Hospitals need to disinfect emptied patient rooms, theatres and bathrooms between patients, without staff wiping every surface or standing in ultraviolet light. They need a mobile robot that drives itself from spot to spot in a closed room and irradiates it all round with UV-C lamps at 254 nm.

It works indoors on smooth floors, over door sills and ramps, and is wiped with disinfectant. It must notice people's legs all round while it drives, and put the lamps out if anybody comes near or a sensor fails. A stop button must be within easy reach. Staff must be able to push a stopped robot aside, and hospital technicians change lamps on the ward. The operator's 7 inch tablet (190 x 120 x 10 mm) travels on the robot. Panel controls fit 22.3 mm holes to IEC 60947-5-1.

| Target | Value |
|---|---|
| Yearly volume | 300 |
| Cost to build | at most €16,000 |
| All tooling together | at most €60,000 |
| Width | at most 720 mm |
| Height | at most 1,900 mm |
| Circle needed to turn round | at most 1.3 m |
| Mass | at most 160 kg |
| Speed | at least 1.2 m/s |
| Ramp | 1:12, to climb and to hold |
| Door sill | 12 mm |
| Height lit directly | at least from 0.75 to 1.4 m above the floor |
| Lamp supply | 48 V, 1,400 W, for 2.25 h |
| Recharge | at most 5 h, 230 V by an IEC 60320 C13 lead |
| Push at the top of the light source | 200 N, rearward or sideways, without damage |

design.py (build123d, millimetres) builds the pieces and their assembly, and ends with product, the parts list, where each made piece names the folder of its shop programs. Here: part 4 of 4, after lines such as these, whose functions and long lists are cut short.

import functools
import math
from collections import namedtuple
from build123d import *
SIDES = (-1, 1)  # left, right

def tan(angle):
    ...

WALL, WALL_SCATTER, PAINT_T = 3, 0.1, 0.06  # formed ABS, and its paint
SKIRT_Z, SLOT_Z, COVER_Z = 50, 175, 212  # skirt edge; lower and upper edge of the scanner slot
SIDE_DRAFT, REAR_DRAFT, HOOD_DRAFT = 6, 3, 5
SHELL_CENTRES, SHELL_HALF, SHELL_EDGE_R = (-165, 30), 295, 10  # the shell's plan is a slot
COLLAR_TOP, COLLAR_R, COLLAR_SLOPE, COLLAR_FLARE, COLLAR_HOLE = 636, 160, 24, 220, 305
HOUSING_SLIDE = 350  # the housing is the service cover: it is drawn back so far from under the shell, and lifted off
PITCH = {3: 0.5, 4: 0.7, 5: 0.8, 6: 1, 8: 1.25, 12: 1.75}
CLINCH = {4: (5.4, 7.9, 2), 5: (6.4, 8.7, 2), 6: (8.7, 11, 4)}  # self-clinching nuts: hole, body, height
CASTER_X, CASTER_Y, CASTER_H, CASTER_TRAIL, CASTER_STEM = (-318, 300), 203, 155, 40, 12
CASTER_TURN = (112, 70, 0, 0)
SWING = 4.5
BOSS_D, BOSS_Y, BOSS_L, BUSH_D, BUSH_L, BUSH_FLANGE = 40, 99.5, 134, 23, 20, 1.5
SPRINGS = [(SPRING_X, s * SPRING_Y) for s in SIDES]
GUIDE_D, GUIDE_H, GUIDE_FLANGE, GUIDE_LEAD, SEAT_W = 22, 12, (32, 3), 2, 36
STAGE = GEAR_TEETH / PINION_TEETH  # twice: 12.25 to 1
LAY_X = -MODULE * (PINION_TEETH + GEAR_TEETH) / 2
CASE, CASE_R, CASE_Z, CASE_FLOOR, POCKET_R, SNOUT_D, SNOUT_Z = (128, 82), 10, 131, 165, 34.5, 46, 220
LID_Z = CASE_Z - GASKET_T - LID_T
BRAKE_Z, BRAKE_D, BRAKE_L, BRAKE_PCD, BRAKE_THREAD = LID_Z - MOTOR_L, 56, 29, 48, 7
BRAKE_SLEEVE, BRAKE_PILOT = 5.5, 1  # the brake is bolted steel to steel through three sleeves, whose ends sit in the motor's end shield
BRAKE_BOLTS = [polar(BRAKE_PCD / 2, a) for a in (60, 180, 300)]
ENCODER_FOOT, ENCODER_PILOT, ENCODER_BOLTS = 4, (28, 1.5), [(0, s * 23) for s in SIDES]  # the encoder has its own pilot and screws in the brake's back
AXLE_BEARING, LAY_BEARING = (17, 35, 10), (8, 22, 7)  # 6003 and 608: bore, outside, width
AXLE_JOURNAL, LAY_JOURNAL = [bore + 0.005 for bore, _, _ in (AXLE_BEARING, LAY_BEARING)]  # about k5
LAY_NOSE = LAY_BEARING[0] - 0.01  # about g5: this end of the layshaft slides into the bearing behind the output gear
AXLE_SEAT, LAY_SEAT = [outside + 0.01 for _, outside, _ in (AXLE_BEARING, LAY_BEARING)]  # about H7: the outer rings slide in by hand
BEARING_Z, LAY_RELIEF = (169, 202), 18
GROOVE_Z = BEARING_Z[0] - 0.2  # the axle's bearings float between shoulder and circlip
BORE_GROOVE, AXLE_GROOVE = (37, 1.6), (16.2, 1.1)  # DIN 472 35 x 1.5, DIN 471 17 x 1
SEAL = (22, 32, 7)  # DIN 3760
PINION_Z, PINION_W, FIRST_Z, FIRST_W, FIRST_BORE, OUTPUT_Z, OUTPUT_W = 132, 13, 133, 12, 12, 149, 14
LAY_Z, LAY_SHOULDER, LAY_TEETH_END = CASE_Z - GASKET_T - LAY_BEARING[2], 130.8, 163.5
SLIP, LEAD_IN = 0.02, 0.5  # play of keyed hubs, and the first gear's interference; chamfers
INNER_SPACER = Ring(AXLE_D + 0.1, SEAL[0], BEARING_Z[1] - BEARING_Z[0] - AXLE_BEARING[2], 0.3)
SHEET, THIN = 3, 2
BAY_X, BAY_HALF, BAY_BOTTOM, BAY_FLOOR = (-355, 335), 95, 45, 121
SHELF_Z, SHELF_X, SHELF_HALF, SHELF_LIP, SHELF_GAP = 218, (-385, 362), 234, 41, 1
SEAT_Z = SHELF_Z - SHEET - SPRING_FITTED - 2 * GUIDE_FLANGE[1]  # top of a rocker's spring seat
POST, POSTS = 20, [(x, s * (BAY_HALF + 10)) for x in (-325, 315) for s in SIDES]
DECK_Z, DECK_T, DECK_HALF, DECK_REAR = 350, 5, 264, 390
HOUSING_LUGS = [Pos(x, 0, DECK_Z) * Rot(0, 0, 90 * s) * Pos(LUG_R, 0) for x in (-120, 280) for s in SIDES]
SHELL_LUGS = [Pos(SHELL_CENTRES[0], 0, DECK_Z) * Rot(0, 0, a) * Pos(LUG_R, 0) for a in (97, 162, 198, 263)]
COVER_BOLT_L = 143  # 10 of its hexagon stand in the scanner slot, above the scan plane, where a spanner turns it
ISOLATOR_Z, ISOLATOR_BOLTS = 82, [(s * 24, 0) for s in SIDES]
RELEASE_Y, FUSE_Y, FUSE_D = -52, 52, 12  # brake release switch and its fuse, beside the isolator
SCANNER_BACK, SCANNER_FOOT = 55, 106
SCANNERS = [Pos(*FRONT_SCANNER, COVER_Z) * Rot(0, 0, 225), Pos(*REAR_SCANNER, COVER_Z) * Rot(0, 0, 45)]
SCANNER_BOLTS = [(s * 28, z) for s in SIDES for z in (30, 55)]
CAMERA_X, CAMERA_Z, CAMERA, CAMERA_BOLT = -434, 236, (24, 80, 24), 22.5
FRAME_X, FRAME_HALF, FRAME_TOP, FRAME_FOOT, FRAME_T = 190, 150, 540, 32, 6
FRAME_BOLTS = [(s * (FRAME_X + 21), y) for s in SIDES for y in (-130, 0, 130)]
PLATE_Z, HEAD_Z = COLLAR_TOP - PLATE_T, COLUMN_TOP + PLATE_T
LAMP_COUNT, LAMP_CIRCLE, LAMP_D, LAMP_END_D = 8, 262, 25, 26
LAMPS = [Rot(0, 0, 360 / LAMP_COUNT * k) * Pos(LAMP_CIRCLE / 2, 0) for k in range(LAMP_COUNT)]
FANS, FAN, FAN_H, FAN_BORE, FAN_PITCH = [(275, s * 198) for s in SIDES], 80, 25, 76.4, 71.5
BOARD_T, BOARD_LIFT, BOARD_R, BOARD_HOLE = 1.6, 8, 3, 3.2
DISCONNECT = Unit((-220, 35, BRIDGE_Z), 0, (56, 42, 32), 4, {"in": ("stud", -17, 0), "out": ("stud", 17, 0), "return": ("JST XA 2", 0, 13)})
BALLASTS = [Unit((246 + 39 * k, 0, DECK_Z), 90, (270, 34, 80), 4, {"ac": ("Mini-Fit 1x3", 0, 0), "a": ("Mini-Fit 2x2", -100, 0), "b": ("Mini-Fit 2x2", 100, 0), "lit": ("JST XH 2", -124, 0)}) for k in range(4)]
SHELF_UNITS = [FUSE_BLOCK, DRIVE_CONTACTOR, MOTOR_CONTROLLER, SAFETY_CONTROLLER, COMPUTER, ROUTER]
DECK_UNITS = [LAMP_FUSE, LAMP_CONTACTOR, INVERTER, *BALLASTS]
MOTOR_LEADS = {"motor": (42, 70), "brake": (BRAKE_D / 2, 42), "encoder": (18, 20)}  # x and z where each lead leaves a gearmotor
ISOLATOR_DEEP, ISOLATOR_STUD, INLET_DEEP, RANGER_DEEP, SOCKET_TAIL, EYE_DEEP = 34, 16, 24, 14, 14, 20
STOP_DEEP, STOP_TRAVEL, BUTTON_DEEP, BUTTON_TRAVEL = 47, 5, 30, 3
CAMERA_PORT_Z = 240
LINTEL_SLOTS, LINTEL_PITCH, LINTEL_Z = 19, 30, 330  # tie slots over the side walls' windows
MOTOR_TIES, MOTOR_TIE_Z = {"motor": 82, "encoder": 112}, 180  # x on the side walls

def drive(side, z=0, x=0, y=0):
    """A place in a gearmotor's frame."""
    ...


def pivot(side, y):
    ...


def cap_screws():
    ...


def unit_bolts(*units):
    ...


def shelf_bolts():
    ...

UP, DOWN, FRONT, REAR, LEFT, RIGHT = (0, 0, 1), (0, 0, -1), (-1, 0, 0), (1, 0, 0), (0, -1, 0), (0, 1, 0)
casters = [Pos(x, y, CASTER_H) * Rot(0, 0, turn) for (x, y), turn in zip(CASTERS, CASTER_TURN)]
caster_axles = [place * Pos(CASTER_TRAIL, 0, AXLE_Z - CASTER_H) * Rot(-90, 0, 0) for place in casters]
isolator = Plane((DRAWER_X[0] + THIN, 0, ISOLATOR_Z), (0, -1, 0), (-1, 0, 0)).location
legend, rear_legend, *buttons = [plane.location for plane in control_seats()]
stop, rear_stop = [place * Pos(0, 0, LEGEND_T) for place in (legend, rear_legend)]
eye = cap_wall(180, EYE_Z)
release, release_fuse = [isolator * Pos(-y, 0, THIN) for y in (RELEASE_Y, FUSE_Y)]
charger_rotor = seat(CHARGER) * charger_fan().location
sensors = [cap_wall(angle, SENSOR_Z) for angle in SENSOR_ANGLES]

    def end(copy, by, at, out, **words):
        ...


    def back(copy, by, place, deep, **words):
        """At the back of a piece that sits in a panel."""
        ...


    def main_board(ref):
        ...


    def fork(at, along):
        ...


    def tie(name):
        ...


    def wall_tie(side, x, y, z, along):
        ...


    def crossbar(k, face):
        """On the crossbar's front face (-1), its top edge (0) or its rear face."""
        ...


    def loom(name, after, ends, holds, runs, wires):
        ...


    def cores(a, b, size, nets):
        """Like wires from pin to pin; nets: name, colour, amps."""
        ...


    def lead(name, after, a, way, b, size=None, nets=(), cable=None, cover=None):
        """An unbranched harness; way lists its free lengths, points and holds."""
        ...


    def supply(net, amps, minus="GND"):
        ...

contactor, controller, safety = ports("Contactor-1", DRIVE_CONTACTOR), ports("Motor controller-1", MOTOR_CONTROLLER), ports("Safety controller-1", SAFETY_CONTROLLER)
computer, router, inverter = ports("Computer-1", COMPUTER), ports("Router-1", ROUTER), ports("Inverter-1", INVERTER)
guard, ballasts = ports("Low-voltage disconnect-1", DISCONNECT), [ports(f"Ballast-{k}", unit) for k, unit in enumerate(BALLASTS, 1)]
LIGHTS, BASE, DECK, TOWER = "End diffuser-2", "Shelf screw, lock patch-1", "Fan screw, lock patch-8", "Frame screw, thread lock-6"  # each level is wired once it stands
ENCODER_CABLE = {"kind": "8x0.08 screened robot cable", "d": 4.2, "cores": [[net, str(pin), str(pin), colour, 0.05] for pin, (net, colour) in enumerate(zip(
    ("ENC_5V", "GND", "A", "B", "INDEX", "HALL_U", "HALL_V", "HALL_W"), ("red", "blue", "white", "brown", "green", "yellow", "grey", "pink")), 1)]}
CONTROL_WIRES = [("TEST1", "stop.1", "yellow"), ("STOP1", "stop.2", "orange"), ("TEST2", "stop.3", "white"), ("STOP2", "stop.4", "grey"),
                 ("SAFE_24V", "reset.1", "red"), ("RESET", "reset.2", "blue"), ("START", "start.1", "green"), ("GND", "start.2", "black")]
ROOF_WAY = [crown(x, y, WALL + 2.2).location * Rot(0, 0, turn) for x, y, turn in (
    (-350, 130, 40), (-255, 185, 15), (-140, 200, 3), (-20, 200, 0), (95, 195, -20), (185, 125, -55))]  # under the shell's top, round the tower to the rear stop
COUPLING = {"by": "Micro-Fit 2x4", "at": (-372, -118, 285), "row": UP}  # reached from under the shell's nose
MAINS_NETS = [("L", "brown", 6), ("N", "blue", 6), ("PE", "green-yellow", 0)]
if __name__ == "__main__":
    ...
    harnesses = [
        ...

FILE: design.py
        loom("Controls, chassis", BASE, {"stop": safety("stop"), "reset": safety("reset"), "start": main_board("J11"), "x": {**COUPLING, "out": REAR, "mates": "Controls, shell.x"}},
             {"y": fork((-240, -160, 322), (-1, 0.6, 0)), "post": {"by": "tape", "on": "Deck post-1", "at": (POSTS[0][0], POSTS[0][1] - POST / 2 - 2.6, 285), "along": FRONT},
              "wall": {"by": "tape", "on": "Side wall-1", "at": (-45, -BAY_HALF - 1.5, LINTEL_Z + 8), "along": FRONT}},
             [["stop", 60, "y", 110, (-285, -128, 300), "post", 41, "x"], ["reset", 65, "y"], ["start", 200, (50, -116, 320), "wall", 225, (-180, -165, 332), "y"]],
             [[net, start, f"x.{pin}", f"AWG24 {colour}", 0.01] for pin, (net, start, colour) in enumerate(CONTROL_WIRES, 1)]),
        loom("Controls, shell", "Push button nut-2",
             {**{name: back(f"Emergency stop contacts-{k}", "ferrule", place, STOP_DEEP, pins={str(pin): (place * Pos(x, y, -STOP_DEEP)).position for pin, (x, y) in enumerate(((-5, -12), (-5, 12), (5, -12), (5, 12)), 1)})
                 for k, (name, place) in enumerate((("stop", stop), ("rear", rear_stop)), 1)},
              **{name: back(f"Push button body-{k}", "ferrule", place, BUTTON_DEEP, pitch=8) for k, (name, place) in enumerate(zip(("reset", "start"), buttons), 1)},
              "x": {**COUPLING, "out": FRONT, "mates": "Controls, chassis.x", "after": "Cover bolt, lock patch-8"}},
             {**{name: {"by": "tape", "on": "Shell-1", "at": (SHELL_CENTRES[0] - SHELL_HALF + WALL + (z - COVER_Z) * tan(SIDE_DRAFT) + 3, 0, z), "along": (tan(SIDE_DRAFT), 0, 1)} for name, z in (("low", 345), ("high", 415))},
              **{f"top {k}": {"by": "tape", "on": "Shell-1", "at": tuple(place.position), "along": tuple(place.x_axis.direction)} for k, place in enumerate(ROOF_WAY)}},
             [["x", 180, (-408, -95, 286), (-434, -15, 305), "low", 75, "high", 105, (-400, 0, 445), "stop"], ["high", 240, (-400, -55, 465), (-325, -118, 478), "reset"], ["high", 240, (-400, 55, 465), (-325, 118, 478), "start"],
              ["high", 208, (-408, 72, 462), "top 0", 117, "top 1", 123, "top 2", 126, "top 3", 120, "top 4", 119, "top 5", 170, (205, 70, 585), (220, 22, 556), "rear"]],
             [*([net, {"stop.2": "rear.2", "stop.4": "rear.4"}.get(start, start), f"x.{pin}", f"AWG24 {colour}", 0.01] for pin, (net, start, colour) in enumerate(CONTROL_WIRES, 1)),
              ["STOP_LINK1", "stop.2", "rear.1", "AWG24 orange", 0.01], ["STOP_LINK2", "stop.4", "rear.3", "AWG24 grey", 0.01]]),  # both stops in series, on each channel
    ]

    for k, (s, side) in enumerate(zip(SIDES, ("Left", "Right")), 1):
        tails = {name: end(f"{piece}-{k}", "lead", drive(s, z, x).position, REAR) for (name, (x, z)), piece in zip(MOTOR_LEADS.items(), ("Motor stator", "Brake body", "Encoder body"))}
        rising = {name: wall_tie(s, x, BAY_HALF - SHEET - d / 2, MOTOR_TIE_Z, UP) for (name, x), d in zip(MOTOR_TIES.items(), (8, 4.6))}
        motor_top, motor_way, encoder_way = (
            (fork((92, 110, 312), RIGHT), [265, (84, -60, 235), (90, 40, 300), "top"], [150, (114, -72, 238), crossbar(1, -1), 250, (112, 60, 288), (109, 96, 308), (128, 160, 312)]) if s < 0 else
            (fork((84, 104, 294), RIGHT), [130, (82, 80, 265), "top"], [200, (106, 72, 255), (106, 100, 296)]))
        branches = ([["top", 120, (88, 165, 312), "power"], ["top", 120, (106, 165, 304), "hold"]] if s < 0 else [["top", 51, "power"], ["top", 50, "hold"]])
        fed, lamps = (0, 1) if s < 0 else (2, 3), (8, 7, 6, 5) if s < 0 else (2, 3, 4, 1)
        harnesses += [
            loom(f"{side} motor", BASE, {"motor": tails["motor"], "brake": tails["brake"], "power": controller(f"motor {k}"), "hold": controller(f"brake {k}")},
                 {"y": fork((86, s * 68, 125), UP), "wall": rising["motor"], "top": motor_top},
                 [["motor", 90, (82, s * 70, 76), "y"], ["brake", 100, (78, s * 48, 76), "y"], {"via": ["y", 62, "wall", *motor_way], "cover": "braid"}, *branches],
                 cores("power", "motor", "AWG16 silicone", [("U", "yellow", 11), ("V", "green", 11), ("W", "blue", 11)]) + cores("hold", "brake", "AWG24 silicone", supply("BRAKE", 0.4))),
            lead(f"{side} encoder", BASE, tails["encoder"], [200, (85, s * 26, 70), (110, s * 58, 120), rising["encoder"], *encoder_way], controller(f"encoder {k}"), cable=ENCODER_CABLE),
            loom(f"{side} ballast feed", TOWER, {**{f"out{n}": inverter(f"ac {b + 1}") for n, b in enumerate(fed)}, **{f"in{n}": ballasts[b]("ac") for n, b in enumerate(fed)}},
                 {"y": fork((-235, s * 60, 470), (1, 0, 0.4)), **{f"t{n}": tie(f"feed {s} {n}") for n in (0, 1)}, "z": fork((BALLASTS[fed[0]].at[0] - 16, s * 44, 478), (1, -s * 0.5, 0))},
                 [["out0", 56, "y"], ["out1", 56, "y"], ["z", 65, "in0"], ["z", 90, "in1"],
                  {"via": ["y", 155, (-188, s * 62, 490), (-155, s * 62, 516), "t0", 220, "t1", 150 if s < 0 else 225, (155, s * 62, 516), (188, s * 60, 490), "z"], "cover": "sleeve"}],
                 [wire for n in (0, 1) for wire in cores(f"out{n}", f"in{n}", "0.75 mm2 600 V", [("LAMP_L", "brown", 1.4), ("LAMP_N", "blue", 1.4), MAINS_NETS[2]])]),
            loom(f"{side} lamps", TOWER,
                 {**{f"b{n}": ballast("ab"[k - 1]) for n, ballast in enumerate(ballasts)},
                  **{f"l{n}": end(f"Lamp socket-{lamp}", "lead", (LAMPS[lamp - 1] * Pos(0, 0, COLLAR_TOP - SOCKET_TAIL)).position, DOWN) for n, lamp in enumerate(lamps)}},
                 {**{f"y{n}": fork((unit.at[0] - 18, s * 100, 474), FRONT) for n, unit in enumerate(BALLASTS[:3])}, **{f"t{n}": tie(f"lamps {s} {n}") for n in range(3)}},
                 [["b3", 75, "y2", 41, "y1", 41, "y0"], *([f"b{n}", 37, f"y{n}"] for n in range(3)), {"via": ["y0", 135, (204, s * 104, 505), (192, s * 110, 545), "t0", 105, "t1", 105, "t2"], "cover": "braid"},
                  *([f"t{n}", 115, f"l{n}"] for n in range(3)), ["t2", 190, (-118, -65, 565), "l3"] if s < 0 else ["t0", 165, (122, 70, 565), "l3"]],
                 [wire for n in range(4) for wire in cores(f"b{n}", f"l{n}", "AWG20 PTFE 600 V", [(f"{net}{lamps[n]}", colour, 1.8) for net, colour in (("HOT_A", "white"), ("HOT_B", "white"), ("COLD_A", "blue"), ("COLD_B", "blue"))])])]

    def copies(name, last, first=1):
        return [f"{name}-{k}" for k in range(first, last + 1)]

    def made(folder, material, finish, **words):
        return {"folder": folder, "material": material, "finish": finish, **words}

    def bought(name, material, finish, grams, *threads):
        return {"bought": name, "material": material, "finish": finish, "grams": grams, **({"threads": list(threads)} if threads else {})}

    def thread(male, d, start, end, pitch=None):
        return {"male": male, "d": d, "pitch": pitch or PITCH[d], "from": list(start), "to": list(end)}

    def spacer(size, length, stud, grams):
        return bought(f"male-female hexagon standoff M{size} x {length} + {stud}", "steel", "zinc steel", grams, thread(True, size, (0, 0, 0), (0, 0, -stud)), thread(False, size, (0, 0, length), (0, 0, length - 2 * size)))

    def put(names, way=(0, 0, 1), travel=40):
        return {"put": [names] if isinstance(names, str) else names, "from": list(way), "travel": travel}

    def group(name, first, *steps):
        return {"group": name, "steps": [{"put": [first] if isinstance(first, str) else first}, *steps]}

    def fit_caster(k):
        return [put([f"Caster {part}-{k}" for part in ("head", "fork", "wheel", "tyre")], DOWN, 160), put(f"Caster lock nut-{k}", UP, 15)]

    def fits(band, *rounds, faces=()):
        return {"general": "ISO 2768-mK", "features": [*({"at": [x, 0, z], "d": d, "size": band} for d, x, z in rounds), *({"at": [x, 0, z], "place": 0.05} for x, z in faces)]}

    def axis_of(place, way=1):
        return place.z_axis.direction * way

    STEEL, FRAME_PAINT, WHITE = "mild steel S235", "#26282b paint", "#f2f2ee paint"
    GEAR_STEEL, BAR_ALLOY, SHEET_ALLOY = "case-hardening steel 16MnCr5", "aluminium 6061-T6", "aluminium 5052-H32"
    CASTER = "swivel castor, stem or bolt hole 125 x 32, M12 x 25, 100 kg, non-marking"
    MOTOR = "brushless servo motor 24 V 250 W, 0.8 N m, 3000 rpm, keyed shaft at both ends"
    BRAKE = "spring-applied holding brake 1 N m, 24 V 9 W, bore 8"
    ENCODER = "magnetic kit encoder, bore 8, 2048 pulses with commutation tracks, 5 V"
    SCANNER = "safety laser scanner 270 degrees, 24 V 6 W"
    LAMP = "UV-C amalgam lamp 150 W, 254 nm, ozone-free quartz, 25 x 965, G10q"
    STOP = "emergency stop button 22 mm, low 30 mm head, twist release, 2 NC"
    BUTTON = "vandal-proof push button 22 mm, momentary, flush, 5 A, with screw terminals"
    RELEASE = "vandal-proof push button switch 22 mm, latching, flush, 5 A, with screw terminals"
    ISOLATOR = "rotary battery isolator switch 48 V 100 A, with detent"
    COOLING_FAN = "ball-bearing cooling fan 80 x 25, 24 V 2.4 W"
    MAINS_CHARGER = "battery charger 230 V 1300 W, with its own 80 mm fan, fused outputs 24 V 10 A and 48 V 19 A, drive inhibit contact that opens on mains"
    FUSE_HOLDER = "panel fuse holder 5 x 20 with fuse 2 A, 4.8 mm tabs"
    SOUNDER = "panel buzzer 22 mm, 24 V 30 mA, 90 dB at 1 m, with screw terminals"
    pieces = {
        "Shell": made("shell", "ABS", WHITE),
        "Housing": made("housing", "ABS", "#a9abad paint"),
        "Skirt": made("skirt", "ABS", WHITE),
        "Nose skirt": made("nose_skirt", "ABS", WHITE),
        "Cap": made("cap", "ABS", WHITE),
        "Housing lug": made("housing_lug", "ABS", "white plastic"),
        "Shell lug": made("shell_lug", "ABS", "white plastic"),
        "Top seal": made("top_seal", "foam", "#c9cbcc plastic"),  # closed-cell silicone sponge, self-adhesive
        "Air baffle": made("air_baffle", "rubber EPDM", "black rubber"),
        "Corner cap": made("corner_cap", "ASA", "black plastic"),
        "Side diffuser": made("side_diffuser", "acrylic", "#f6e4f4 plastic"),
        "End diffuser": made("end_diffuser", "acrylic", "#f6e4f4 plastic"),
        "Stop legend": made("stop_legend", "ABS", "yellow plastic"),
        "Side wall": made("side_wall", STEEL, FRAME_PAINT),
        "Skirt stay": made("skirt_stay", STEEL, FRAME_PAINT),
        "Shelf gusset": made("shelf_gusset", STEEL, FRAME_PAINT),
        "Bulkhead": made("bulkhead", STEEL, FRAME_PAINT),
        "Bay floor": made("bay_floor", STEEL, FRAME_PAINT),
        "Bay partition": made("bay_partition", STEEL, FRAME_PAINT),
        "Bay bridge": made("bay_bridge", STEEL, FRAME_PAINT),
        "Crossbar": made("crossbar", STEEL, FRAME_PAINT),
        "Drawer ledge": made("drawer_ledge", STEEL, FRAME_PAINT),
        "Battery drawer": made("battery_drawer", STEEL, FRAME_PAINT),
        "Charger sled": made("charger_sled", STEEL, FRAME_PAINT),
        "Shelf": made("shelf", STEEL, FRAME_PAINT),
        "Rear panel": made("rear_panel", STEEL, FRAME_PAINT),
        "Caster beam": made("caster_beam", STEEL, FRAME_PAINT),
        "Deck post": made("deck_post", STEEL, FRAME_PAINT),
        "Deck": made("deck", STEEL, "grey paint"),
        "Scanner bracket": made("scanner_bracket", STEEL, FRAME_PAINT),
        "Camera bracket": made("camera_bracket", STEEL, FRAME_PAINT),
        "Pivot shaft": made("pivot_shaft", "steel C45", "blackened steel"),
        "Pivot plate": made("pivot_plate", "stainless steel 304", "stainless steel"),
        "Buffer plate": made("buffer_plate", STEEL, FRAME_PAINT),
        "Spring seat": made("spring_seat", STEEL, FRAME_PAINT),
        "Spring guide": made("spring_guide", "acetal (POM)", "black plastic"),
        "Rocker spring": made("rocker_spring", "spring steel", "blackened steel"),
        "Rocker arm": made("rocker_arm", STEEL, FRAME_PAINT),
        "Rocker boss": made("rocker_boss", STEEL, FRAME_PAINT),
        "Caster pad": made("caster_pad", STEEL, FRAME_PAINT),
        "Gear case": made("gear_case", BAR_ALLOY, "aluminium"),
        "Gear cover": made("gear_cover", BAR_ALLOY, "aluminium"),
        "Case gasket": made("case_gasket", "card", "#4f7d5a plastic"),
        "Motor pinion": made("motor_pinion", GEAR_STEEL, "steel"),
        "First gear": made("first_gear", GEAR_STEEL, "steel"),
        "Layshaft": made("layshaft", GEAR_STEEL, "steel"),
        "Output gear": made("output_gear", GEAR_STEEL, "steel"),
        "Axle": made("axle", "alloy steel 42CrMo4", "steel"),
        "Inner spacer": made("inner_spacer", "steel C45", "steel"),
        "Seal sleeve": made("seal_sleeve", "stainless steel 420", "stainless steel"),
        "Wheel hub": made("wheel_hub", BAR_ALLOY, "aluminium"),
        "Drive tyre": made("drive_tyre", "rubber NR", "#30343c plastic"),
        "Tower frame": made("tower_frame", STEEL, "grey paint"),
        "Reflector column": made("reflector_column", "aluminium 6063-T6", "polished aluminium"),
        "Lower lamp plate": made("lower_lamp_plate", SHEET_ALLOY, "aluminium"),
        "Upper lamp plate": made("upper_lamp_plate", SHEET_ALLOY, "aluminium"),
        "Lamp retainer": made("lamp_retainer", "silicone", "#dfe3e4 plastic"),
        "Cap bracket": made("cap_bracket", STEEL, FRAME_PAINT),
        "Main board": made("main_board", "FR4", "green"),
        "Cap board": made("cap_board", "FR4", "green"),
        "Rocker buffer": bought("rubber buffer type D 25 x 10, stud M6 x 15, 70 Shore A, 800 N", "rubber", "black rubber", 16, thread(True, 6, (0, 0, 0), (0, 0, 15))),
        "Thrust washer": {"bought": "ISO7089 M20"},
        "Pivot shim": bought("shim ring DIN 988 20 x 28 x 1", "steel", "steel", 2),  # picked from 0.1 to 2 thick
        "Caster lock nut": {"bought": "ISO4035 M12"},
        **{f"Clinch nut M{size}": {"bought": f"CLINCH M{size}"} for size in CLINCH},
        **{f"{name} sleeve": bought("headed compression limiter for M3, 5 x 4, head 9", "stainless steel 304", "stainless steel", 0.8) for name in ("Retainer", "Encoder")},
        "Lamp clamp": bought("mini screw clamp 33 to 35, band 7", "stainless steel 304", "stainless steel", 7),
        "Collar seal": bought("self-adhesive silicone sponge strip 5 x 5, 950 long", "foam", "white plastic", 7),
        "Pivot circlip": {**bought("shaft circlip DIN 471 20 x 1.2", "spring steel", "blackened steel", 2), "flexible": True},
        "Axle circlip": {**bought("shaft circlip DIN 471 17 x 1", "spring steel", "blackened steel", 1), "flexible": True},
        "Bore circlip": {**bought("bore circlip DIN 472 35 x 1.5", "spring steel", "blackened steel", 4), "flexible": True},
        "Pivot bush": bought("flanged composite bush 20 x 23 x 21.5, flange 30", "steel", "bronze", 20),
        "Axle bearing outer": {"bought": "BEARING 6003"},
        "Axle bearing inner": {"bought": "BEARING 6003"},
        "Layshaft bearing outer": {"bought": "BEARING 608"},
        "Layshaft bearing inner": {"bought": "BEARING 608"},
        "Gear key": bought("parallel key DIN6885 A 5 x 5 x 12, steel C45", "steel C45", "steel", 2),
        "Hub key": bought("parallel key DIN6885 A 5 x 5 x 20, steel C45", "steel C45", "steel", 4),
        "Layshaft key": bought("parallel key DIN6885 A 4 x 4 x 10, steel C45", "steel C45", "steel", 1),
        "Case dowel": {"bought": "ISO2338 4x14"},
        "Shaft seal": bought("rotary shaft seal 22 x 32 x 7, type A, nbr", "rubber NBR", "black rubber", 6),
        "Hub washer": bought("large washer DIN 440 M6, 6.6 x 22 x 2", "steel", "zinc steel", 5),
        "Earth lock washer": bought("serrated lock washer DIN 6798 A M5, which bites through the paint", "spring steel", "zinc steel", 0.3),
        "Deck bolt, thread lock": {"bought": "ISO10642 M6x16"},
        "Lug insert": {"bought": "INSERT M5x9"},
        "Motor stator": bought(MOTOR, "steel", "black paint", 1050, *(thread(False, 3, (*bolt, BRAKE_Z + BRAKE_PILOT), (*bolt, BRAKE_Z + BRAKE_THREAD)) for bolt in BRAKE_BOLTS)),
        "Motor rotor": bought(MOTOR, "steel", "steel", 430),
        "Brake body": bought(BRAKE, "steel", "zinc steel", 305, *(thread(False, 3, (*bolt, -BRAKE_L), (*bolt, BRAKE_THREAD - BRAKE_L)) for bolt in ENCODER_BOLTS)),
        "Brake disc": bought(BRAKE, "steel", "blackened steel", 25),
        "Encoder body": bought(ENCODER, "PA6", "black plastic", 25),
        "Encoder ring": bought(ENCODER, "steel", "steel", 15),
        "Caster head": bought(CASTER, "steel", "zinc steel", 100, thread(True, CASTER_STEM, (0, 0, 0), (0, 0, 25))),
        "Caster fork": bought(CASTER, "steel", "#8d9296 paint", 230),
        "Caster wheel": bought(CASTER, "PP", "#3c4046 plastic", 170),
        "Caster tyre": bought(CASTER, "rubber", "#7b7f84 plastic", 190),
        "Isolator body": bought(ISOLATOR, "PA6", "black plastic", 150, *(thread(False, 4, (*bolt, 0), (*bolt, -8)) for bolt in ISOLATOR_BOLTS)),
        "Isolator knob": bought(ISOLATOR, "PA6", "red plastic", 14),
        "Mains inlet": bought("IEC appliance inlet C14, 10 A, with fuse, snap-in, 2 mm panel, potted back with moulded-on lead", "PA6", "black plastic", 24),
        "Range sensor": bought("infrared range sensor 5 V, snap-in", "ABS", "black plastic", 6),
        "Mains grommet": bought("rubber grommet for a 30 hole, 3 panel", "rubber", "black rubber", 3),
        "Shelf grommet": bought("rubber grommet for a 20 hole, 3 panel", "rubber", "black rubber", 2),
        "Column grommet": bought("rubber grommet for a 25 hole, 2.5 panel", "rubber", "black rubber", 2),
        "Grommet": bought("rubber grommet for a 50 hole, 5 panel", "rubber", "black rubber", 5),
        "Drive battery": bought("lithium battery 24 V 40 Ah with fuse, fused charge port, BMS, protection and thermistor", "ABS", "#27496d plastic", 8500),
        "Lamp battery": bought("lithium battery 48 V 75 Ah with fuse, fused charge port, BMS with isolated CAN and wake input, protection and thermistor", "aluminium", "#27496d paint", 32000),
        "Charger": bought(MAINS_CHARGER, "aluminium", "aluminium", 3200),
        "Charger fan": bought(MAINS_CHARGER, "PBT-GF30", "dark grey plastic", 30),
        "Low-voltage disconnect": bought("low-voltage disconnect 24 V 100 A, bistable relay, adjustable threshold and delay, draws 2 mA", "PA6", "black plastic", 180),
        "Release fuse": bought(FUSE_HOLDER, "PA6", "black plastic", 7, thread(True, FUSE_D, (0, 0, -12), (0, 0, 0), 1)),
        "Release fuse nut": bought(FUSE_HOLDER, "PA6", "black plastic", 1, thread(False, FUSE_D, (0, 0, 0), (0, 0, 3), 1)),
        "Sounder": bought(SOUNDER, "PA6", "black plastic", 22, thread(True, 22, (0, 0, -16), (0, 0, 0), 1)),
        "Sounder nut": bought(SOUNDER, "PA6", "black plastic", 2, thread(False, 22, (0, 0, 0), (0, 0, 3), 1)),
        "Fuse block": bought("fuse block 32 V, fuses 30 A, 7.5 A and 3 A, with return bar", "PA6", "black plastic", 220),
        "Lamp fuse": bought("fuse holder with fuse 58 V 40 A", "PA6", "black plastic", 90),
        "Contactor": bought("DC contactor 60 V 100 A, coil 24 V 2 W with suppressor, mirror contact", "PA6", "#3a3a3a plastic", 300),
        "Motor controller": bought("two-channel brushless motor controller 24 V, 2 x 40 A peak, with two-channel STO, ramp-stop input, separate logic supply, precharge, buffered encoder outputs, brake outputs and brake release input", "aluminium", "aluminium", 650),
        "Safety controller": bought("safety controller 24 V 3 W, two-channel test-pulsed inputs and outputs, contactor feedback, two-axis speed monitor, CAN", "PC", "yellow plastic", 350),
        "Computer": bought("fanless computer 24 V 30 W with inertial sensor and CAN", "aluminium", "#3a3a3a paint", 800),
        "Router": bought("Wi-Fi router with Ethernet switch 24 V 5 W", "ABS", "#d8d8d8 plastic", 150),
        "Inverter": bought("sine inverter 48 V to 230 V 1500 W, inrush limited, fan cooled, isolated enable input, four fused outlets", "aluminium", "#2f6fb0 paint", 3600),
        "Ballast": bought("electronic preheat ballast 230 V for two amalgam lamps of 1.8 A, with a contact that closes while both burn", "aluminium", "aluminium", 1100),
        "Safety scanner": bought(SCANNER, "aluminium", "black paint", 1050, *(thread(False, 5, (-SCANNER_BACK, *bolt), (9 - SCANNER_BACK, *bolt)) for bolt in SCANNER_BOLTS)),
        "Scanner window": bought(SCANNER, "PC", "black plastic", 150),
        "Depth camera": bought("stereo depth camera, USB 5 V 2 W", "aluminium", "black paint", 72, *(thread(False, 3, (s * CAMERA_BOLT, CAMERA_PORT_Z - CAMERA_Z, 0), (s * CAMERA_BOLT, CAMERA_PORT_Z - CAMERA_Z, 6)) for s in SIDES)),
        "Cap camera": bought("barrel camera 14 mm, USB 5 V 1 W", "ABS", "black plastic", 10),
        "Person sensor": bought("thermal infrared array person sensor 24 V 15 mA, keyed 18 mm barrel, 150 degree dome lens set 30 degrees down, two contacts that close only while it is powered, passes its self-test and sees nobody", "ABS", "#e4e5e0 plastic", 10),
        "Side tape": bought("double-sided acrylic foam tape 30 x 0.8, 625 long", "foam", "white plastic", 11),
        "End tape": bought("double-sided acrylic foam tape 30 x 0.8, 330 long", "foam", "white plastic", 6),
        "Side light strip": bought("addressable RGB LED strip 24 V 4 W, parallel data bus, two JST PH sockets on its back, self-adhesive, 615 long", "PET", "white plastic", 14),
        "End light strip": bought("addressable RGB LED strip 24 V 2 W, parallel data bus, two JST PH sockets on its back, self-adhesive, 320 long", "PET", "white plastic", 7),
        "Fan frame": bought(COOLING_FAN, "PBT-GF30", "black plastic", 50),
        "Fan rotor": bought(COOLING_FAN, "PBT-GF30", "dark grey plastic", 30),
        "Lamp socket": bought("ceramic lamp socket G10q 600 V 3 A, with spring fingers and PTFE leads", "ceramic", "#e6e8e4 plastic", 30),
        "UV lamp": bought(LAMP, "glass", "#e4fcff plastic", 200),
        "Lamp base": bought(LAMP, "ceramic", "#cfe6e8 plastic", 25),
        "Lamp tip": bought(LAMP, "ceramic", "#cfe6e8 plastic", 25),
        "Emergency stop body": bought(STOP, "PA6", "yellow plastic", 14, thread(True, 22, (0, 0, -13), (0, 0, -0.5), 1.5)),
        "Emergency stop button": bought(STOP, "PA6", "#b0201a plastic", 9),
        "Emergency stop nut": bought(STOP, "PA6", "grey plastic", 4, thread(False, 22, (0, 0, 0), (0, 0, 6), 1.5)),
        "Emergency stop contacts": bought(STOP, "PA6", "grey plastic", 28),
        "Push button body": bought(BUTTON, "stainless steel 304", "stainless steel", 25, thread(True, 22, (0, 0, -16), (0, 0, 0), 1)),
        "Push button": bought(BUTTON, "PA6", "dark grey plastic", 2),
        "Push button nut": bought(BUTTON, "brass", "nickel", 5, thread(False, 22, (0, 0, 0), (0, 0, 3), 1)),
        "Brake release body": bought(RELEASE, "stainless steel 304", "stainless steel", 25, thread(True, 22, (0, 0, -16), (0, 0, 0), 1)),
        "Brake release button": bought(RELEASE, "PA6", "yellow plastic", 2),
        "Brake release nut": bought(RELEASE, "brass", "nickel", 5, thread(False, 22, (0, 0, 0), (0, 0, 3), 1)),

        "Board standoff": spacer(3, BOARD_LIFT, 6, 2),
        "Skirt standoff": spacer(5, SHELF_Z - SHEET - SLOT_Z, 8, 16),
        "Cover bolt, lock patch": spacer(5, COVER_BOLT_L, 12, 52),
        "Pillar": spacer(6, PLATE_Z - FRAME_TOP, 8, 100),
        **{name: {"bought": "ISO4762 " + size} for size, names in {
            "M3x10": ["Socket screw, lock patch"], "M3x35": ["Brake screw, thread lock"], "M4x8": ["Isolator screw, lock patch", "Deck screw, lock patch"],
            "M4x10": ["Shelf screw, lock patch", "Bracket screw, lock patch"], "M4x30": ["Fan screw, lock patch"],
            "M5x10": ["Earth screw", "Bay screw, lock patch", "Scanner screw, thread lock", "Battery screw, thread lock"], "M5x12": ["Frame screw, thread lock"],
            "M5x16": ["Motor screw, thread lock"], "M5x20": ["Gear cover screw, thread lock", "Guide screw, lock patch"], "M5x30": ["Motor through screw, thread lock"],
            "M6x16": ["Hub screw, thread lock", "Pivot screw, thread lock"], "M6x18": ["Gear case screw, thread lock"], "M8x25": ["Column screw, thread lock"]}.items() for name in names},
        **{name: {"bought": "ISO7380 " + size} for size, names in {
            "M3x6": ["Board screw, lock patch"], "M3x8": ["Camera screw, lock patch", "Cap screw, lock patch"], "M3x10": ["Retainer screw, lock patch", "Encoder screw, lock patch"],
            "M5x12": ["Skirt screw, lock patch", "Drawer screw, lock patch", "Sled screw, lock patch"], "M6x16": ["Pillar screw, thread lock"]}.items() for name in names},
    }

    bodies, joints, couples, stops, springs, drives, bench, threading, pivot_ends = {"chassis": ["Bay floor-1"]}, [], [], [], [], [], [], [], []
    wall_nuts = [copies("Clinch nut M6", 6, 5), copies("Clinch nut M6", 8, 7)]
    nuts_below, nuts_above = ["Clinch nut M5-2", *copies("Clinch nut M4", len(shelf_bolts()))], copies("Clinch nut M5", 12, 3) + copies("Clinch nut M6", 4)
    drawer_nuts, sled_nuts, side_nuts, bulkhead_nuts = [copies("Clinch nut M5", last, first) for first, last in ((13, 16), (17, 20), (21, 22), (23, 24))]
    floor_nuts, bridge_nuts = ["Clinch nut M5-1"], copies("Clinch nut M4", len(shelf_bolts()) + 2, len(shelf_bolts()) + 1)
    joins = [
        *([wall, other, "weld"] for wall in copies("Side wall", 2) for other in ("Bay floor-1", "Bay partition-1", "Bulkhead-1", "Crossbar-1", "Bay bridge-1", "Caster beam-1", "Shelf-1")),  # MAG, stitched
        *([plate, "Bay floor-1", "weld"] for plate in ("Bay partition-1", "Bulkhead-1")),  # the bulkhead's top edge stays free, so that the shelf drops over it
        *([f"Drawer ledge-{k}", f"Side wall-{k}", "weld"] for k in (1, 2)),  # from below
        *([f"Deck post-{k + 1}", other, "weld"] for k in range(4) for other in (f"Side wall-{k % 2 + 1}", "Shelf-1")),
        *([f"Skirt stay-{k}", f"Side wall-{k}", "weld"] for k in (1, 2)),
        *([f"Shelf gusset-{k + 1}", other, "weld"] for k in range(4) for other in (f"Side wall-{k // 2 + 1}", "Shelf-1")),
        ["Rear panel-1", "Bulkhead-1", "weld"],
        *([nut, sheet, "press"] for sheet, nuts in {
            "Bay floor-1": floor_nuts, "Bay bridge-1": bridge_nuts, "Bulkhead-1": bulkhead_nuts, "Battery drawer-1": drawer_nuts + side_nuts, "Charger sled-1": sled_nuts}.items() for nut in nuts),
        *([copy, "Shelf-1", "press"] for copy in nuts_below + nuts_above),
        *([nut, f"Side wall-{k}", "press"] for k, nuts in enumerate(wall_nuts, 1) for nut in nuts),
        *([copy, "Rear panel-1", "snap"] for copy in ("Mains inlet-1", *copies("Range sensor", 2))),
        *([other, f"{band} tape-{k}", "glue"] for band in ("Side", "End") for k in (1, 2) for other in ("Shelf-1", f"{band} light strip-{k}", f"{band} diffuser-{k}")),
        *([lug, f"{cover}-1", "glue"] for cover in ("Housing", "Shell") for lug in copies(f"{cover} lug", 4)),  # solvent cement
        *([insert, lug, "press"] for insert, lug in zip(copies("Lug insert", 8), copies("Housing lug", 4) + copies("Shell lug", 4))),  # knurled, and set with heat
        *([barrel, "Cap-1", "glue"] for barrel in ("Cap camera-1", *copies("Person sensor", len(sensors)))),  # sealed in with silicone
        ["Top seal-1", "Housing-1", "glue"], ["Collar seal-1", "Lower lamp plate-1", "glue"], ["Air baffle-1", "Deck-1", "glue"],
        *([clamp, retainer, "clamp"] for clamp, retainer in zip(copies("Lamp clamp", LAMP_COUNT), copies("Lamp retainer", LAMP_COUNT))),
        *([base, socket, "press"] for base, socket in zip(copies("Lamp base", LAMP_COUNT), copies("Lamp socket", LAMP_COUNT))),  # plugged by hand: four pins in spring contacts
    ]

    for k, (s, side) in enumerate(zip(SIDES, ("left", "right")), 1):
        def own(*names):
            return [f"{name}-{k}" for name in names]

        def lot(name, count=2):
            return copies(name, k * count, (k - 1) * count + 1)

        out, inward, rocker, wheel, layshaft, rotor = (0, s, 0), (0, -s, 0), *(f"{side} {name}" for name in ("rocker", "wheel", "layshaft", "rotor"))
        axle_bearings = [list(pair) for pair in zip(lot("Axle bearing outer"), lot("Axle bearing inner"))]
        lay_bearings = [list(pair) for pair in zip(lot("Layshaft bearing outer"), lot("Layshaft bearing inner"))]
        bodies[rocker] = [
            *own("Rocker arm", "Rocker boss", "Caster pad", "Spring seat", "Gear case", "Bore circlip", "Case gasket", "Gear cover", "Motor stator", "Brake body", "Encoder body", "Shaft seal"),
            *(copy for name in ("Buffer plate", "Pivot bush", "Axle bearing outer", "Layshaft bearing outer", "Case dowel", "Gear cover screw, thread lock", "Motor through screw, thread lock", "Motor screw, thread lock") for copy in lot(name)),
            *lot("Encoder sleeve"), *lot("Encoder screw, lock patch"), lot("Spring guide")[0], lot("Guide screw, lock patch")[0],
            *lot("Brake screw, thread lock", 3), *lot("Gear case screw, thread lock", 4), f"Caster head-{k + 2}", f"Caster lock nut-{k + 2}"]
        bodies[wheel] = own("Axle", "Gear key", "Hub key", "Output gear", "Axle circlip", "Inner spacer", "Seal sleeve", "Wheel hub", "Drive tyre", "Hub washer", "Hub screw, thread lock") + lot("Axle bearing inner")
        bodies[layshaft] = own("Layshaft", "Layshaft key", "First gear") + lot("Layshaft bearing inner")
        bodies[rotor] = own("Motor rotor", "Motor pinion", "Brake disc", "Encoder ring")
        joints += [
            {"name": rocker, "type": "hinge", "on": "chassis", "moves": rocker, "at": pivot(s, BOSS_Y + BOSS_L / 2).position, "axis": RIGHT, "range": [-SWING, SWING], "holds_by": "load"},  # the floor sets it
            {"name": wheel, "type": "hinge", "on": rocker, "moves": wheel, "at": drive(s, BEARING_Z[1]).position, "axis": LEFT},
            {"name": layshaft, "type": "hinge", "on": rocker, "moves": layshaft, "at": drive(s, OUTPUT_Z, LAY_X).position, "axis": LEFT},
            {"name": rotor, "type": "hinge", "on": rocker, "moves": rotor, "at": drive(s, LID_Z).position, "axis": LEFT}]
        stops += [{"joint": rocker, "at": at, "between": [plate, buffer]} for at, plate, buffer in zip((SWING, -SWING), lot("Buffer plate"), lot("Rocker buffer"))]
        springs.append({"copy": f"Rocker spring-{k}", "from": [rocker, [*SPRINGS[k - 1], SEAT_Z + GUIDE_FLANGE[1]]], "to": ["chassis", [*SPRINGS[k - 1], SHELF_Z - SHEET - GUIDE_FLANGE[1]]]})
        couples += [
            {"follows": layshaft, "drive": wheel, "ratio": -STAGE, "between": own("Layshaft", "Output gear")},
            {"follows": rotor, "drive": layshaft, "ratio": -STAGE, "between": own("Motor pinion", "First gear")}]
        # 0.8 N m x 12.25 x 0.94 at the wheel; 1375 degrees a second is 1.5 m/s
        drives.append({"joint": wheel, "by": own("Motor stator", "Motor rotor"), "rated": 9, "peak": 27, "speed": 1375, "brake": True})
        joins += [
            *([piece, *own("Rocker arm"), "weld"] for piece in own("Rocker boss", "Caster pad", "Spring seat") + lot("Buffer plate")), [*own("Drive tyre", "Wheel hub"), "overmould"],
            *([bush, *own("Rocker boss"), "press"] for bush in lot("Pivot bush")),  # bushes, seal and dowels are sold oversize, and drawn at their nominal size
            *([piece, *own("Gear case"), "press"] for piece in own("Shaft seal") + lot("Case dowel")),
            *([inner, *own("Axle"), "press"] for inner in lot("Axle bearing inner")),
            *([inner, *own("Layshaft"), "press"] for inner in lot("Layshaft bearing inner")[:1] + own("First gear")),
            [lot("Layshaft bearing inner")[1], *own("Layshaft"), "glue"],  # retaining compound
            [*own("Motor pinion", "Motor rotor"), "glue"],  # keyed, and set with retaining compound
            *([hub, *own("Motor rotor"), "press"] for hub in own("Brake disc", "Encoder ring"))]  # the brake's hub is keyed, and the ring has its own set screw
        bench += [
            group(f"{side} weldment", own("Rocker arm"), put(own("Rocker boss"), out, 100), put(own("Caster pad"), DOWN), put(own("Spring seat"), inward), put(lot("Buffer plate"))),
            # Bearings are pressed onto their shafts by the inner ring, on the bench; what is joined inside the case slides
            group(f"{side} axle", own("Axle"), put(axle_bearings[0], out, 85), put(own("Inner spacer"), out, 75), put(axle_bearings[1], out, 50), put(own("Gear key"), REAR, 15)),
            group(f"{side} cluster", own("Layshaft"), put(own("Layshaft key"), FRONT, 15), put(own("First gear"), inward, 30), put(lay_bearings[0], inward, 15)),
            group(f"{side} motor", own("Motor stator", "Motor rotor"), put(own("Motor pinion"), out, 25), put(own("Brake body", "Brake disc"), inward, 50),
                  put(lot("Brake screw, thread lock", 3), inward, 45), put(own("Encoder body", "Encoder ring"), inward, 25),
                  put(lot("Encoder sleeve"), inward, 25), put(lot("Encoder screw, lock patch"), inward, 25)),
            # The gear room is filled to a third with grease before it is closed
            group(f"{side} gearmotor", own("Gear case"), put(f"@{side} axle", inward, 125), put(own("Bore circlip"), inward, 50), put(lay_bearings[1], inward, 50),
                  put(own("Output gear"), inward, 40), put(own("Axle circlip"), inward, 25), put(f"@{side} cluster", inward, 55), put(lot("Case dowel"), inward, 20),
                  put(own("Case gasket"), inward, 20), put(own("Gear cover"), inward, 25), put(lot("Gear cover screw, thread lock"), inward, 30), put(f"@{side} motor", inward, 40),
                  put(lot("Motor through screw, thread lock") + lot("Motor screw, thread lock"), inward, 110), put(own("Shaft seal"), out, 45), put(own("Seal sleeve"), out, 45), put(own("Hub key"), REAR, 15)),
            group(f"{side} drive wheel", own("Wheel hub"), {"put": own("Drive tyre"), "in_place": "poured"}),  # pressed and vulcanised onto the hub
            group(f"{side} bogie", f"@{side} weldment", put(lot("Pivot bush")[0], inward, 30), put(lot("Pivot bush")[1], out, 30), put(f"@{side} gearmotor", inward, 70),
                  put(lot("Gear case screw, thread lock", 4), out, 30), put(f"@{side} drive wheel", out, 50), put(own("Hub washer"), out, 20), put(own("Hub screw, thread lock"), out, 30), *fit_caster(k + 2),
                  put(lot("Spring guide")[0]), put(lot("Guide screw, lock patch")[0]), put(own("Rocker spring")))]
        threading += [put(own("Pivot plate"), out, 220), put(f"@{side} bogie", out, 300)]
        pivot_ends += [put(copy, out, 80) for copy in own("Thrust washer", "Pivot shim", "Pivot circlip")]

    caster_names = [f"{end} {side}" for end in ("front", "rear") for side in ("left", "right")]
    for k, (name, on) in enumerate(zip(caster_names, ("chassis", "chassis", "left rocker", "right rocker"))):
        bodies[f"{name} fork"], bodies[f"{name} caster"] = [f"Caster fork-{k + 1}"], [f"Caster wheel-{k + 1}", f"Caster tyre-{k + 1}"]
        joints += [
            {"name": f"{name} swivel", "type": "hinge", "on": on, "moves": f"{name} fork", "at": casters[k].position, "axis": UP},
            {"name": f"{name} caster", "type": "hinge", "on": f"{name} fork", "moves": f"{name} caster", "at": caster_axles[k].position, "axis": axis_of(caster_axles[k])}]

    for name, moving, fixed, place, travel in (
            ("stop button", "Emergency stop button-1", "Emergency stop body-1", stop, STOP_TRAVEL),
            ("rear stop button", "Emergency stop button-2", "Emergency stop body-2", rear_stop, STOP_TRAVEL),
            ("reset button", "Push button-1", "Push button body-1", buttons[0], BUTTON_TRAVEL),
            ("start button", "Push button-2", "Push button body-2", buttons[1], BUTTON_TRAVEL),
            ("brake release", "Brake release button-1", "Brake release body-1", release, BUTTON_TRAVEL)):
        bodies[name] = [moving]
        joints.append({"name": name, "type": "slide", "on": "chassis", "moves": name, "at": place.position, "axis": axis_of(place, -1), "range": [0, travel], "holds_by": [moving, fixed]})  # both stops and the brake release latch, the others spring back
    bodies["isolator"] = ["Isolator knob-1"]
    joints.append({"name": "isolator", "type": "hinge", "on": "chassis", "moves": "isolator", "at": isolator.position, "axis": FRONT, "range": [0, 90], "holds_by": ["Isolator knob-1", "Isolator body-1"]})
    for k, (name, at) in enumerate(zip(("left fan", "right fan"), FANS), 1):
        bodies[name] = [f"Fan rotor-{k}"]
        joints.append({"name": name, "type": "hinge", "on": "chassis", "moves": name, "at": [*at, DECK_Z + FAN_H / 2], "axis": UP})
    bodies["charger fan"] = ["Charger fan-1"]
    joints.append({"name": "charger fan", "type": "hinge", "on": "chassis", "moves": "charger fan", "at": (charger_rotor * Pos(0, 0, FAN_H / 2)).position, "axis": FRONT})

    def lugs(name, places, first_insert):
        steps = [put(f"{name}-{k}", -place.x_axis.direction, 30) for k, place in enumerate(places, 1)]
        return [*steps, put(copies("Lug insert", first_insert + 3, first_insert), DOWN, 20)]

    order = [
        group("floor", "Bay floor-1", put(floor_nuts, DOWN, 10)), group("shelf", "Shelf-1", put(nuts_below, DOWN, 50), put(nuts_above, UP, 10)),
        group("left wall", "Side wall-1", put(wall_nuts[0], RIGHT, 10)), group("right wall", "Side wall-2", put(wall_nuts[1], LEFT, 10)),
        group("bulkhead", "Bulkhead-1", put(bulkhead_nuts, FRONT, 10)), group("bridge", "Bay bridge-1", put(bridge_nuts, DOWN, 10)),
        group("chassis", "@floor", put("@left wall", LEFT), put("@right wall", RIGHT), put("Bay partition-1", DOWN, 90), put("@bulkhead", REAR), put("Caster beam-1", RIGHT, 340),
              put(copies("Drawer ledge", 2), DOWN), put("Crossbar-1", UP, 130), put("@bridge", UP, 130),
              put("Rear panel-1", REAR), put("Skirt stay-1", LEFT), put("Skirt stay-2", RIGHT), put("@shelf", UP, 180), put(copies("Deck post", 4), UP, 140),
              put(copies("Shelf gusset", 2), LEFT), put(copies("Shelf gusset", 4, 3), RIGHT)),
        {"put": ["@chassis"]},
        put([*copies("Rocker buffer", 4), "Spring guide-2", "Spring guide-4"], DOWN), put(["Guide screw, lock patch-2", "Guide screw, lock patch-4"], DOWN),
        put("Sounder-1", LEFT, 50), put("Sounder nut-1", RIGHT, 50),
        put(["Mains inlet-1", *copies("Range sensor", 2)], REAR), put("Mains grommet-1", FRONT, 15), put(copies("Shelf grommet", 2), UP, 15),
        put(copies("Board standoff", 6)), put("Main board-1"), put(copies("Board screw, lock patch", 6)),
        *(put(f"{band} {layer}-{k}", way, 20) for band, ways in (("Side", (LEFT, RIGHT)), ("End", (FRONT, REAR))) for layer in ("tape", "light strip", "diffuser") for k, way in enumerate(ways, 1)),
        # Shaft and both bogies go into the walls' slots as one: the chassis is set down on them and pressed home against the springs
        # They drop out again for service with skirt, shell and tower on
        *bench, group("running gear", "Pivot shaft-1", *threading), put("@running gear", DOWN, 200),
        put(copies("Pivot screw, thread lock", 2), LEFT, 30), put(copies("Pivot screw, thread lock", 4, 3), RIGHT, 30), *pivot_ends, *fit_caster(1), *fit_caster(2),
        put(copies("Skirt standoff", 8), DOWN, 15), put("Skirt-1", REAR, 800), put(copies("Skirt screw, lock patch", 6), DOWN, 30),
        put(copies("Earth lock washer", 2), UP, 240), put(copies("Earth screw", 2), UP, 240),
        *(step for k, place in enumerate(SCANNERS, 1) for step in (
            group(f"scanner {k}", [f"Safety scanner-{k}", f"Scanner window-{k}"], put(f"Scanner bracket-{k}", -place.x_axis.direction), put(copies("Scanner screw, thread lock", 4 * k, 4 * k - 3), -place.x_axis.direction, 20)),
            put(f"@scanner {k}", UP, 80))),
        group("camera", "Camera bracket-1", put("Depth camera-1", FRONT), put(copies("Camera screw, lock patch", 2), REAR, 20)), put("@camera"),
        put(copies("Corner cap", 2), UP, 60), put(copies("Bracket screw, lock patch", 10)),
        put(["Fuse block-1", "Contactor-1", "Motor controller-1", "Safety controller-1", "Computer-1", "Router-1", "Low-voltage disconnect-1"], UP, 140),
        put(copies("Shelf screw, lock patch", len(unit_bolts(*SHELF_UNITS, DISCONNECT)))),
        group("deck", "Deck-1", put("Air baffle-1", DOWN)), put("@deck"), put(copies("Deck bolt, thread lock", 4) + copies("Grommet", 2)), put("Earth lock washer-3"), put("Earth screw-3"),
        put(["Lamp battery-1", "Lamp fuse-1", "Contactor-2", "Inverter-1", *copies("Ballast", 4)], UP, 60), put(copies("Battery screw, thread lock", 4) + copies("Deck screw, lock patch", len(unit_bolts(*DECK_UNITS))), UP, 170),
        put(["Fan frame-1", "Fan rotor-1"]), put(["Fan frame-2", "Fan rotor-2"]), put(copies("Fan screw, lock patch", 8)),
        group("tower head", "Upper lamp plate-1", put(copies("Lamp retainer", LAMP_COUNT), DOWN), put(copies("Retainer sleeve", 2 * LAMP_COUNT), DOWN),
              put(copies("Retainer screw, lock patch", 2 * LAMP_COUNT), DOWN), put(copies("Lamp clamp", LAMP_COUNT), DOWN),
              put(["Grommet-3", *copies("Board standoff", 14, 7)]), put("Cap board-1"), put(copies("Board screw, lock patch", 10, 7))),
        group("tower", "Tower frame-1", put("Earth lock washer-4"), put("Earth screw-4"), put("Reflector column-1"), put(copies("Column screw, thread lock", 4), DOWN), put("Column grommet-1", LEFT, 15), put(copies("Pillar", 4)),
              put("Lower lamp plate-1", UP, 1000), {"put": ["Collar seal-1"], "in_place": "wound"}, put(copies("Pillar screw, thread lock", 4) + copies("Lamp socket", LAMP_COUNT)), put(copies("Socket screw, lock patch", 2 * LAMP_COUNT)),
              put("@tower head"), put(copies("Column screw, thread lock", 8, 5))),
        put("@tower", UP, 200), put(copies("Frame screw, thread lock", len(FRAME_BOLTS)), UP, 200),
        group("shell", "Shell-1", *lugs("Shell lug", SHELL_LUGS, 5), *(step for k, place in enumerate((stop, rear_stop), 1) for step in (
                  put(f"Stop legend-{k}", axis_of(place)), put([f"Emergency stop body-{k}", f"Emergency stop button-{k}"], axis_of(place)),
                  put(f"Emergency stop nut-{k}", axis_of(place, -1)), put(f"Emergency stop contacts-{k}", axis_of(place, -1)))),
              *(step for k, place in enumerate(buttons, 1) for step in (put([f"Push button body-{k}", f"Push button-{k}"], axis_of(place)), put(f"Push button nut-{k}", axis_of(place, -1))))),
        put("@shell", UP, 1450),
        group("charger", "Charger sled-1", put(sled_nuts, DOWN, 30), put(["Charger-1", "Charger fan-1"]), put(copies("Bay screw, lock patch", 8, 5), UP, 100)),
        put("@charger", REAR, 340), put(copies("Sled screw, lock patch", 2), REAR),
        group("housing", "Housing-1", *lugs("Housing lug", HOUSING_LUGS, 1), put("Top seal-1")), {"put": ["@housing"], "path": [[HOUSING_SLIDE, 0, 0], [0, 0, 420]]},
        put(copies("Cover bolt, lock patch", 8), DOWN, 190),
        group("drawer", "Battery drawer-1", put(drawer_nuts, DOWN, 10), put(side_nuts[0], RIGHT, 10), put(side_nuts[1], LEFT, 10),
              put(["Isolator body-1", "Isolator knob-1"], REAR), put(copies("Isolator screw, lock patch", 2), FRONT),
              put(["Brake release body-1", "Brake release button-1"], FRONT), put("Brake release nut-1", REAR), put("Release fuse-1", FRONT), put("Release fuse nut-1", REAR),
              put("Drive battery-1", UP, 70), put(copies("Bay screw, lock patch", 4), UP, 110)),
        put("@drawer", FRONT, 460), put("Drawer screw, lock patch-1", LEFT, 20), put("Drawer screw, lock patch-2", RIGHT, 20),
        put("Nose skirt-1", FRONT, 120), put(copies("Skirt screw, lock patch", 8, 7), DOWN, 30),
        *(put([f"Lamp base-{k}", f"UV lamp-{k}", f"Lamp tip-{k}"], UP, 1000) for k in range(1, LAMP_COUNT + 1)),
        put(copies("Cap bracket", 2)), put(copies("Cap screw, lock patch", 4)),
        group("cap", "Cap-1", put("Cap camera-1", axis_of(eye, -1), 30), *(put(f"Person sensor-{k}", axis_of(place, -1), 30) for k, place in enumerate(sensors, 1))), put("@cap", UP, 70),
        *(put(f"Cap screw, lock patch-{k}", axis_of(place), 20) for k, place in enumerate(cap_screws(), 5)),
    ]

    product = {
        "name": "UV-C disinfection mobile robot",
        "yearly": 300,
        "pieces": pieces,
        "bodies": bodies,
        "joins": joins,
        "joints": joints,
        "stops": stops,
        "springs": springs,
        "couples": couples,
        "drives": drives,
        "rolls": {"along": FRONT, "wheels": [["left wheel", "Drive tyre-1"], ["right wheel", "Drive tyre-2"], *([f"{name} caster", f"Caster tyre-{k}"] for k, name in enumerate(caster_names, 1))]},
        "tolerances": {
            "Layshaft": fits("js5", (LAY_JOURNAL, 0, LAY_Z + 3), (FIRST_BORE + SLIP, 0, FIRST_Z), (LAY_NOSE, 0, CASE_FLOOR + 3)),
            "First gear": fits("JS5", (FIRST_BORE, 0, FIRST_W / 2)),
            "Axle": fits("js6", (AXLE_JOURNAL, 0, BEARING_Z[1])),
            "Gear case": fits("JS7", (AXLE_SEAT, 0, BEARING_Z[1]), (LAY_SEAT, LAY_X, CASE_FLOOR + 3),
                              faces=[((AXLE_SEAT + SEAL[1]) / 4, BEARING_Z[1] + AXLE_BEARING[2]), ((AXLE_SEAT + BORE_GROOVE[0]) / 4, GROOVE_Z - BORE_GROOVE[1])]),
            "Inner spacer": fits(None, faces=[((INNER_SPACER.bore + INNER_SPACER.d) / 4, INNER_SPACER.length)]),
            "Gear cover": fits("JS7", (LAY_SEAT, LAY_X, -3))},
        "harnesses": harnesses,
        "order": order,
        "show": [
            {"move": {"front left swivel": -CASTER_TURN[0], "front right swivel": -CASTER_TURN[1], "roll": 80}, "seconds": 1},
            {"light": True, "seconds": 0.5},
            {"move": {"roll": 900, "left fan": 1440, "right fan": 1440}, "seconds": 3},
            {"move": {"stop button": STOP_TRAVEL}, "seconds": 0.5},
            {"light": False, "seconds": 0.5}],
        "spec": {"size": [930, 660, 1710], "grams": 140000, "volts": 48, "watts": 1400, "run_hours": 2.25,  # volts and watts: the lamp rail
                 "loads": [{"on": "Upper lamp plate-1", "newtons": 200, "way": way} for way in (REAR, RIGHT)]},  # a push at the tower's head of about what tips the robot
    }
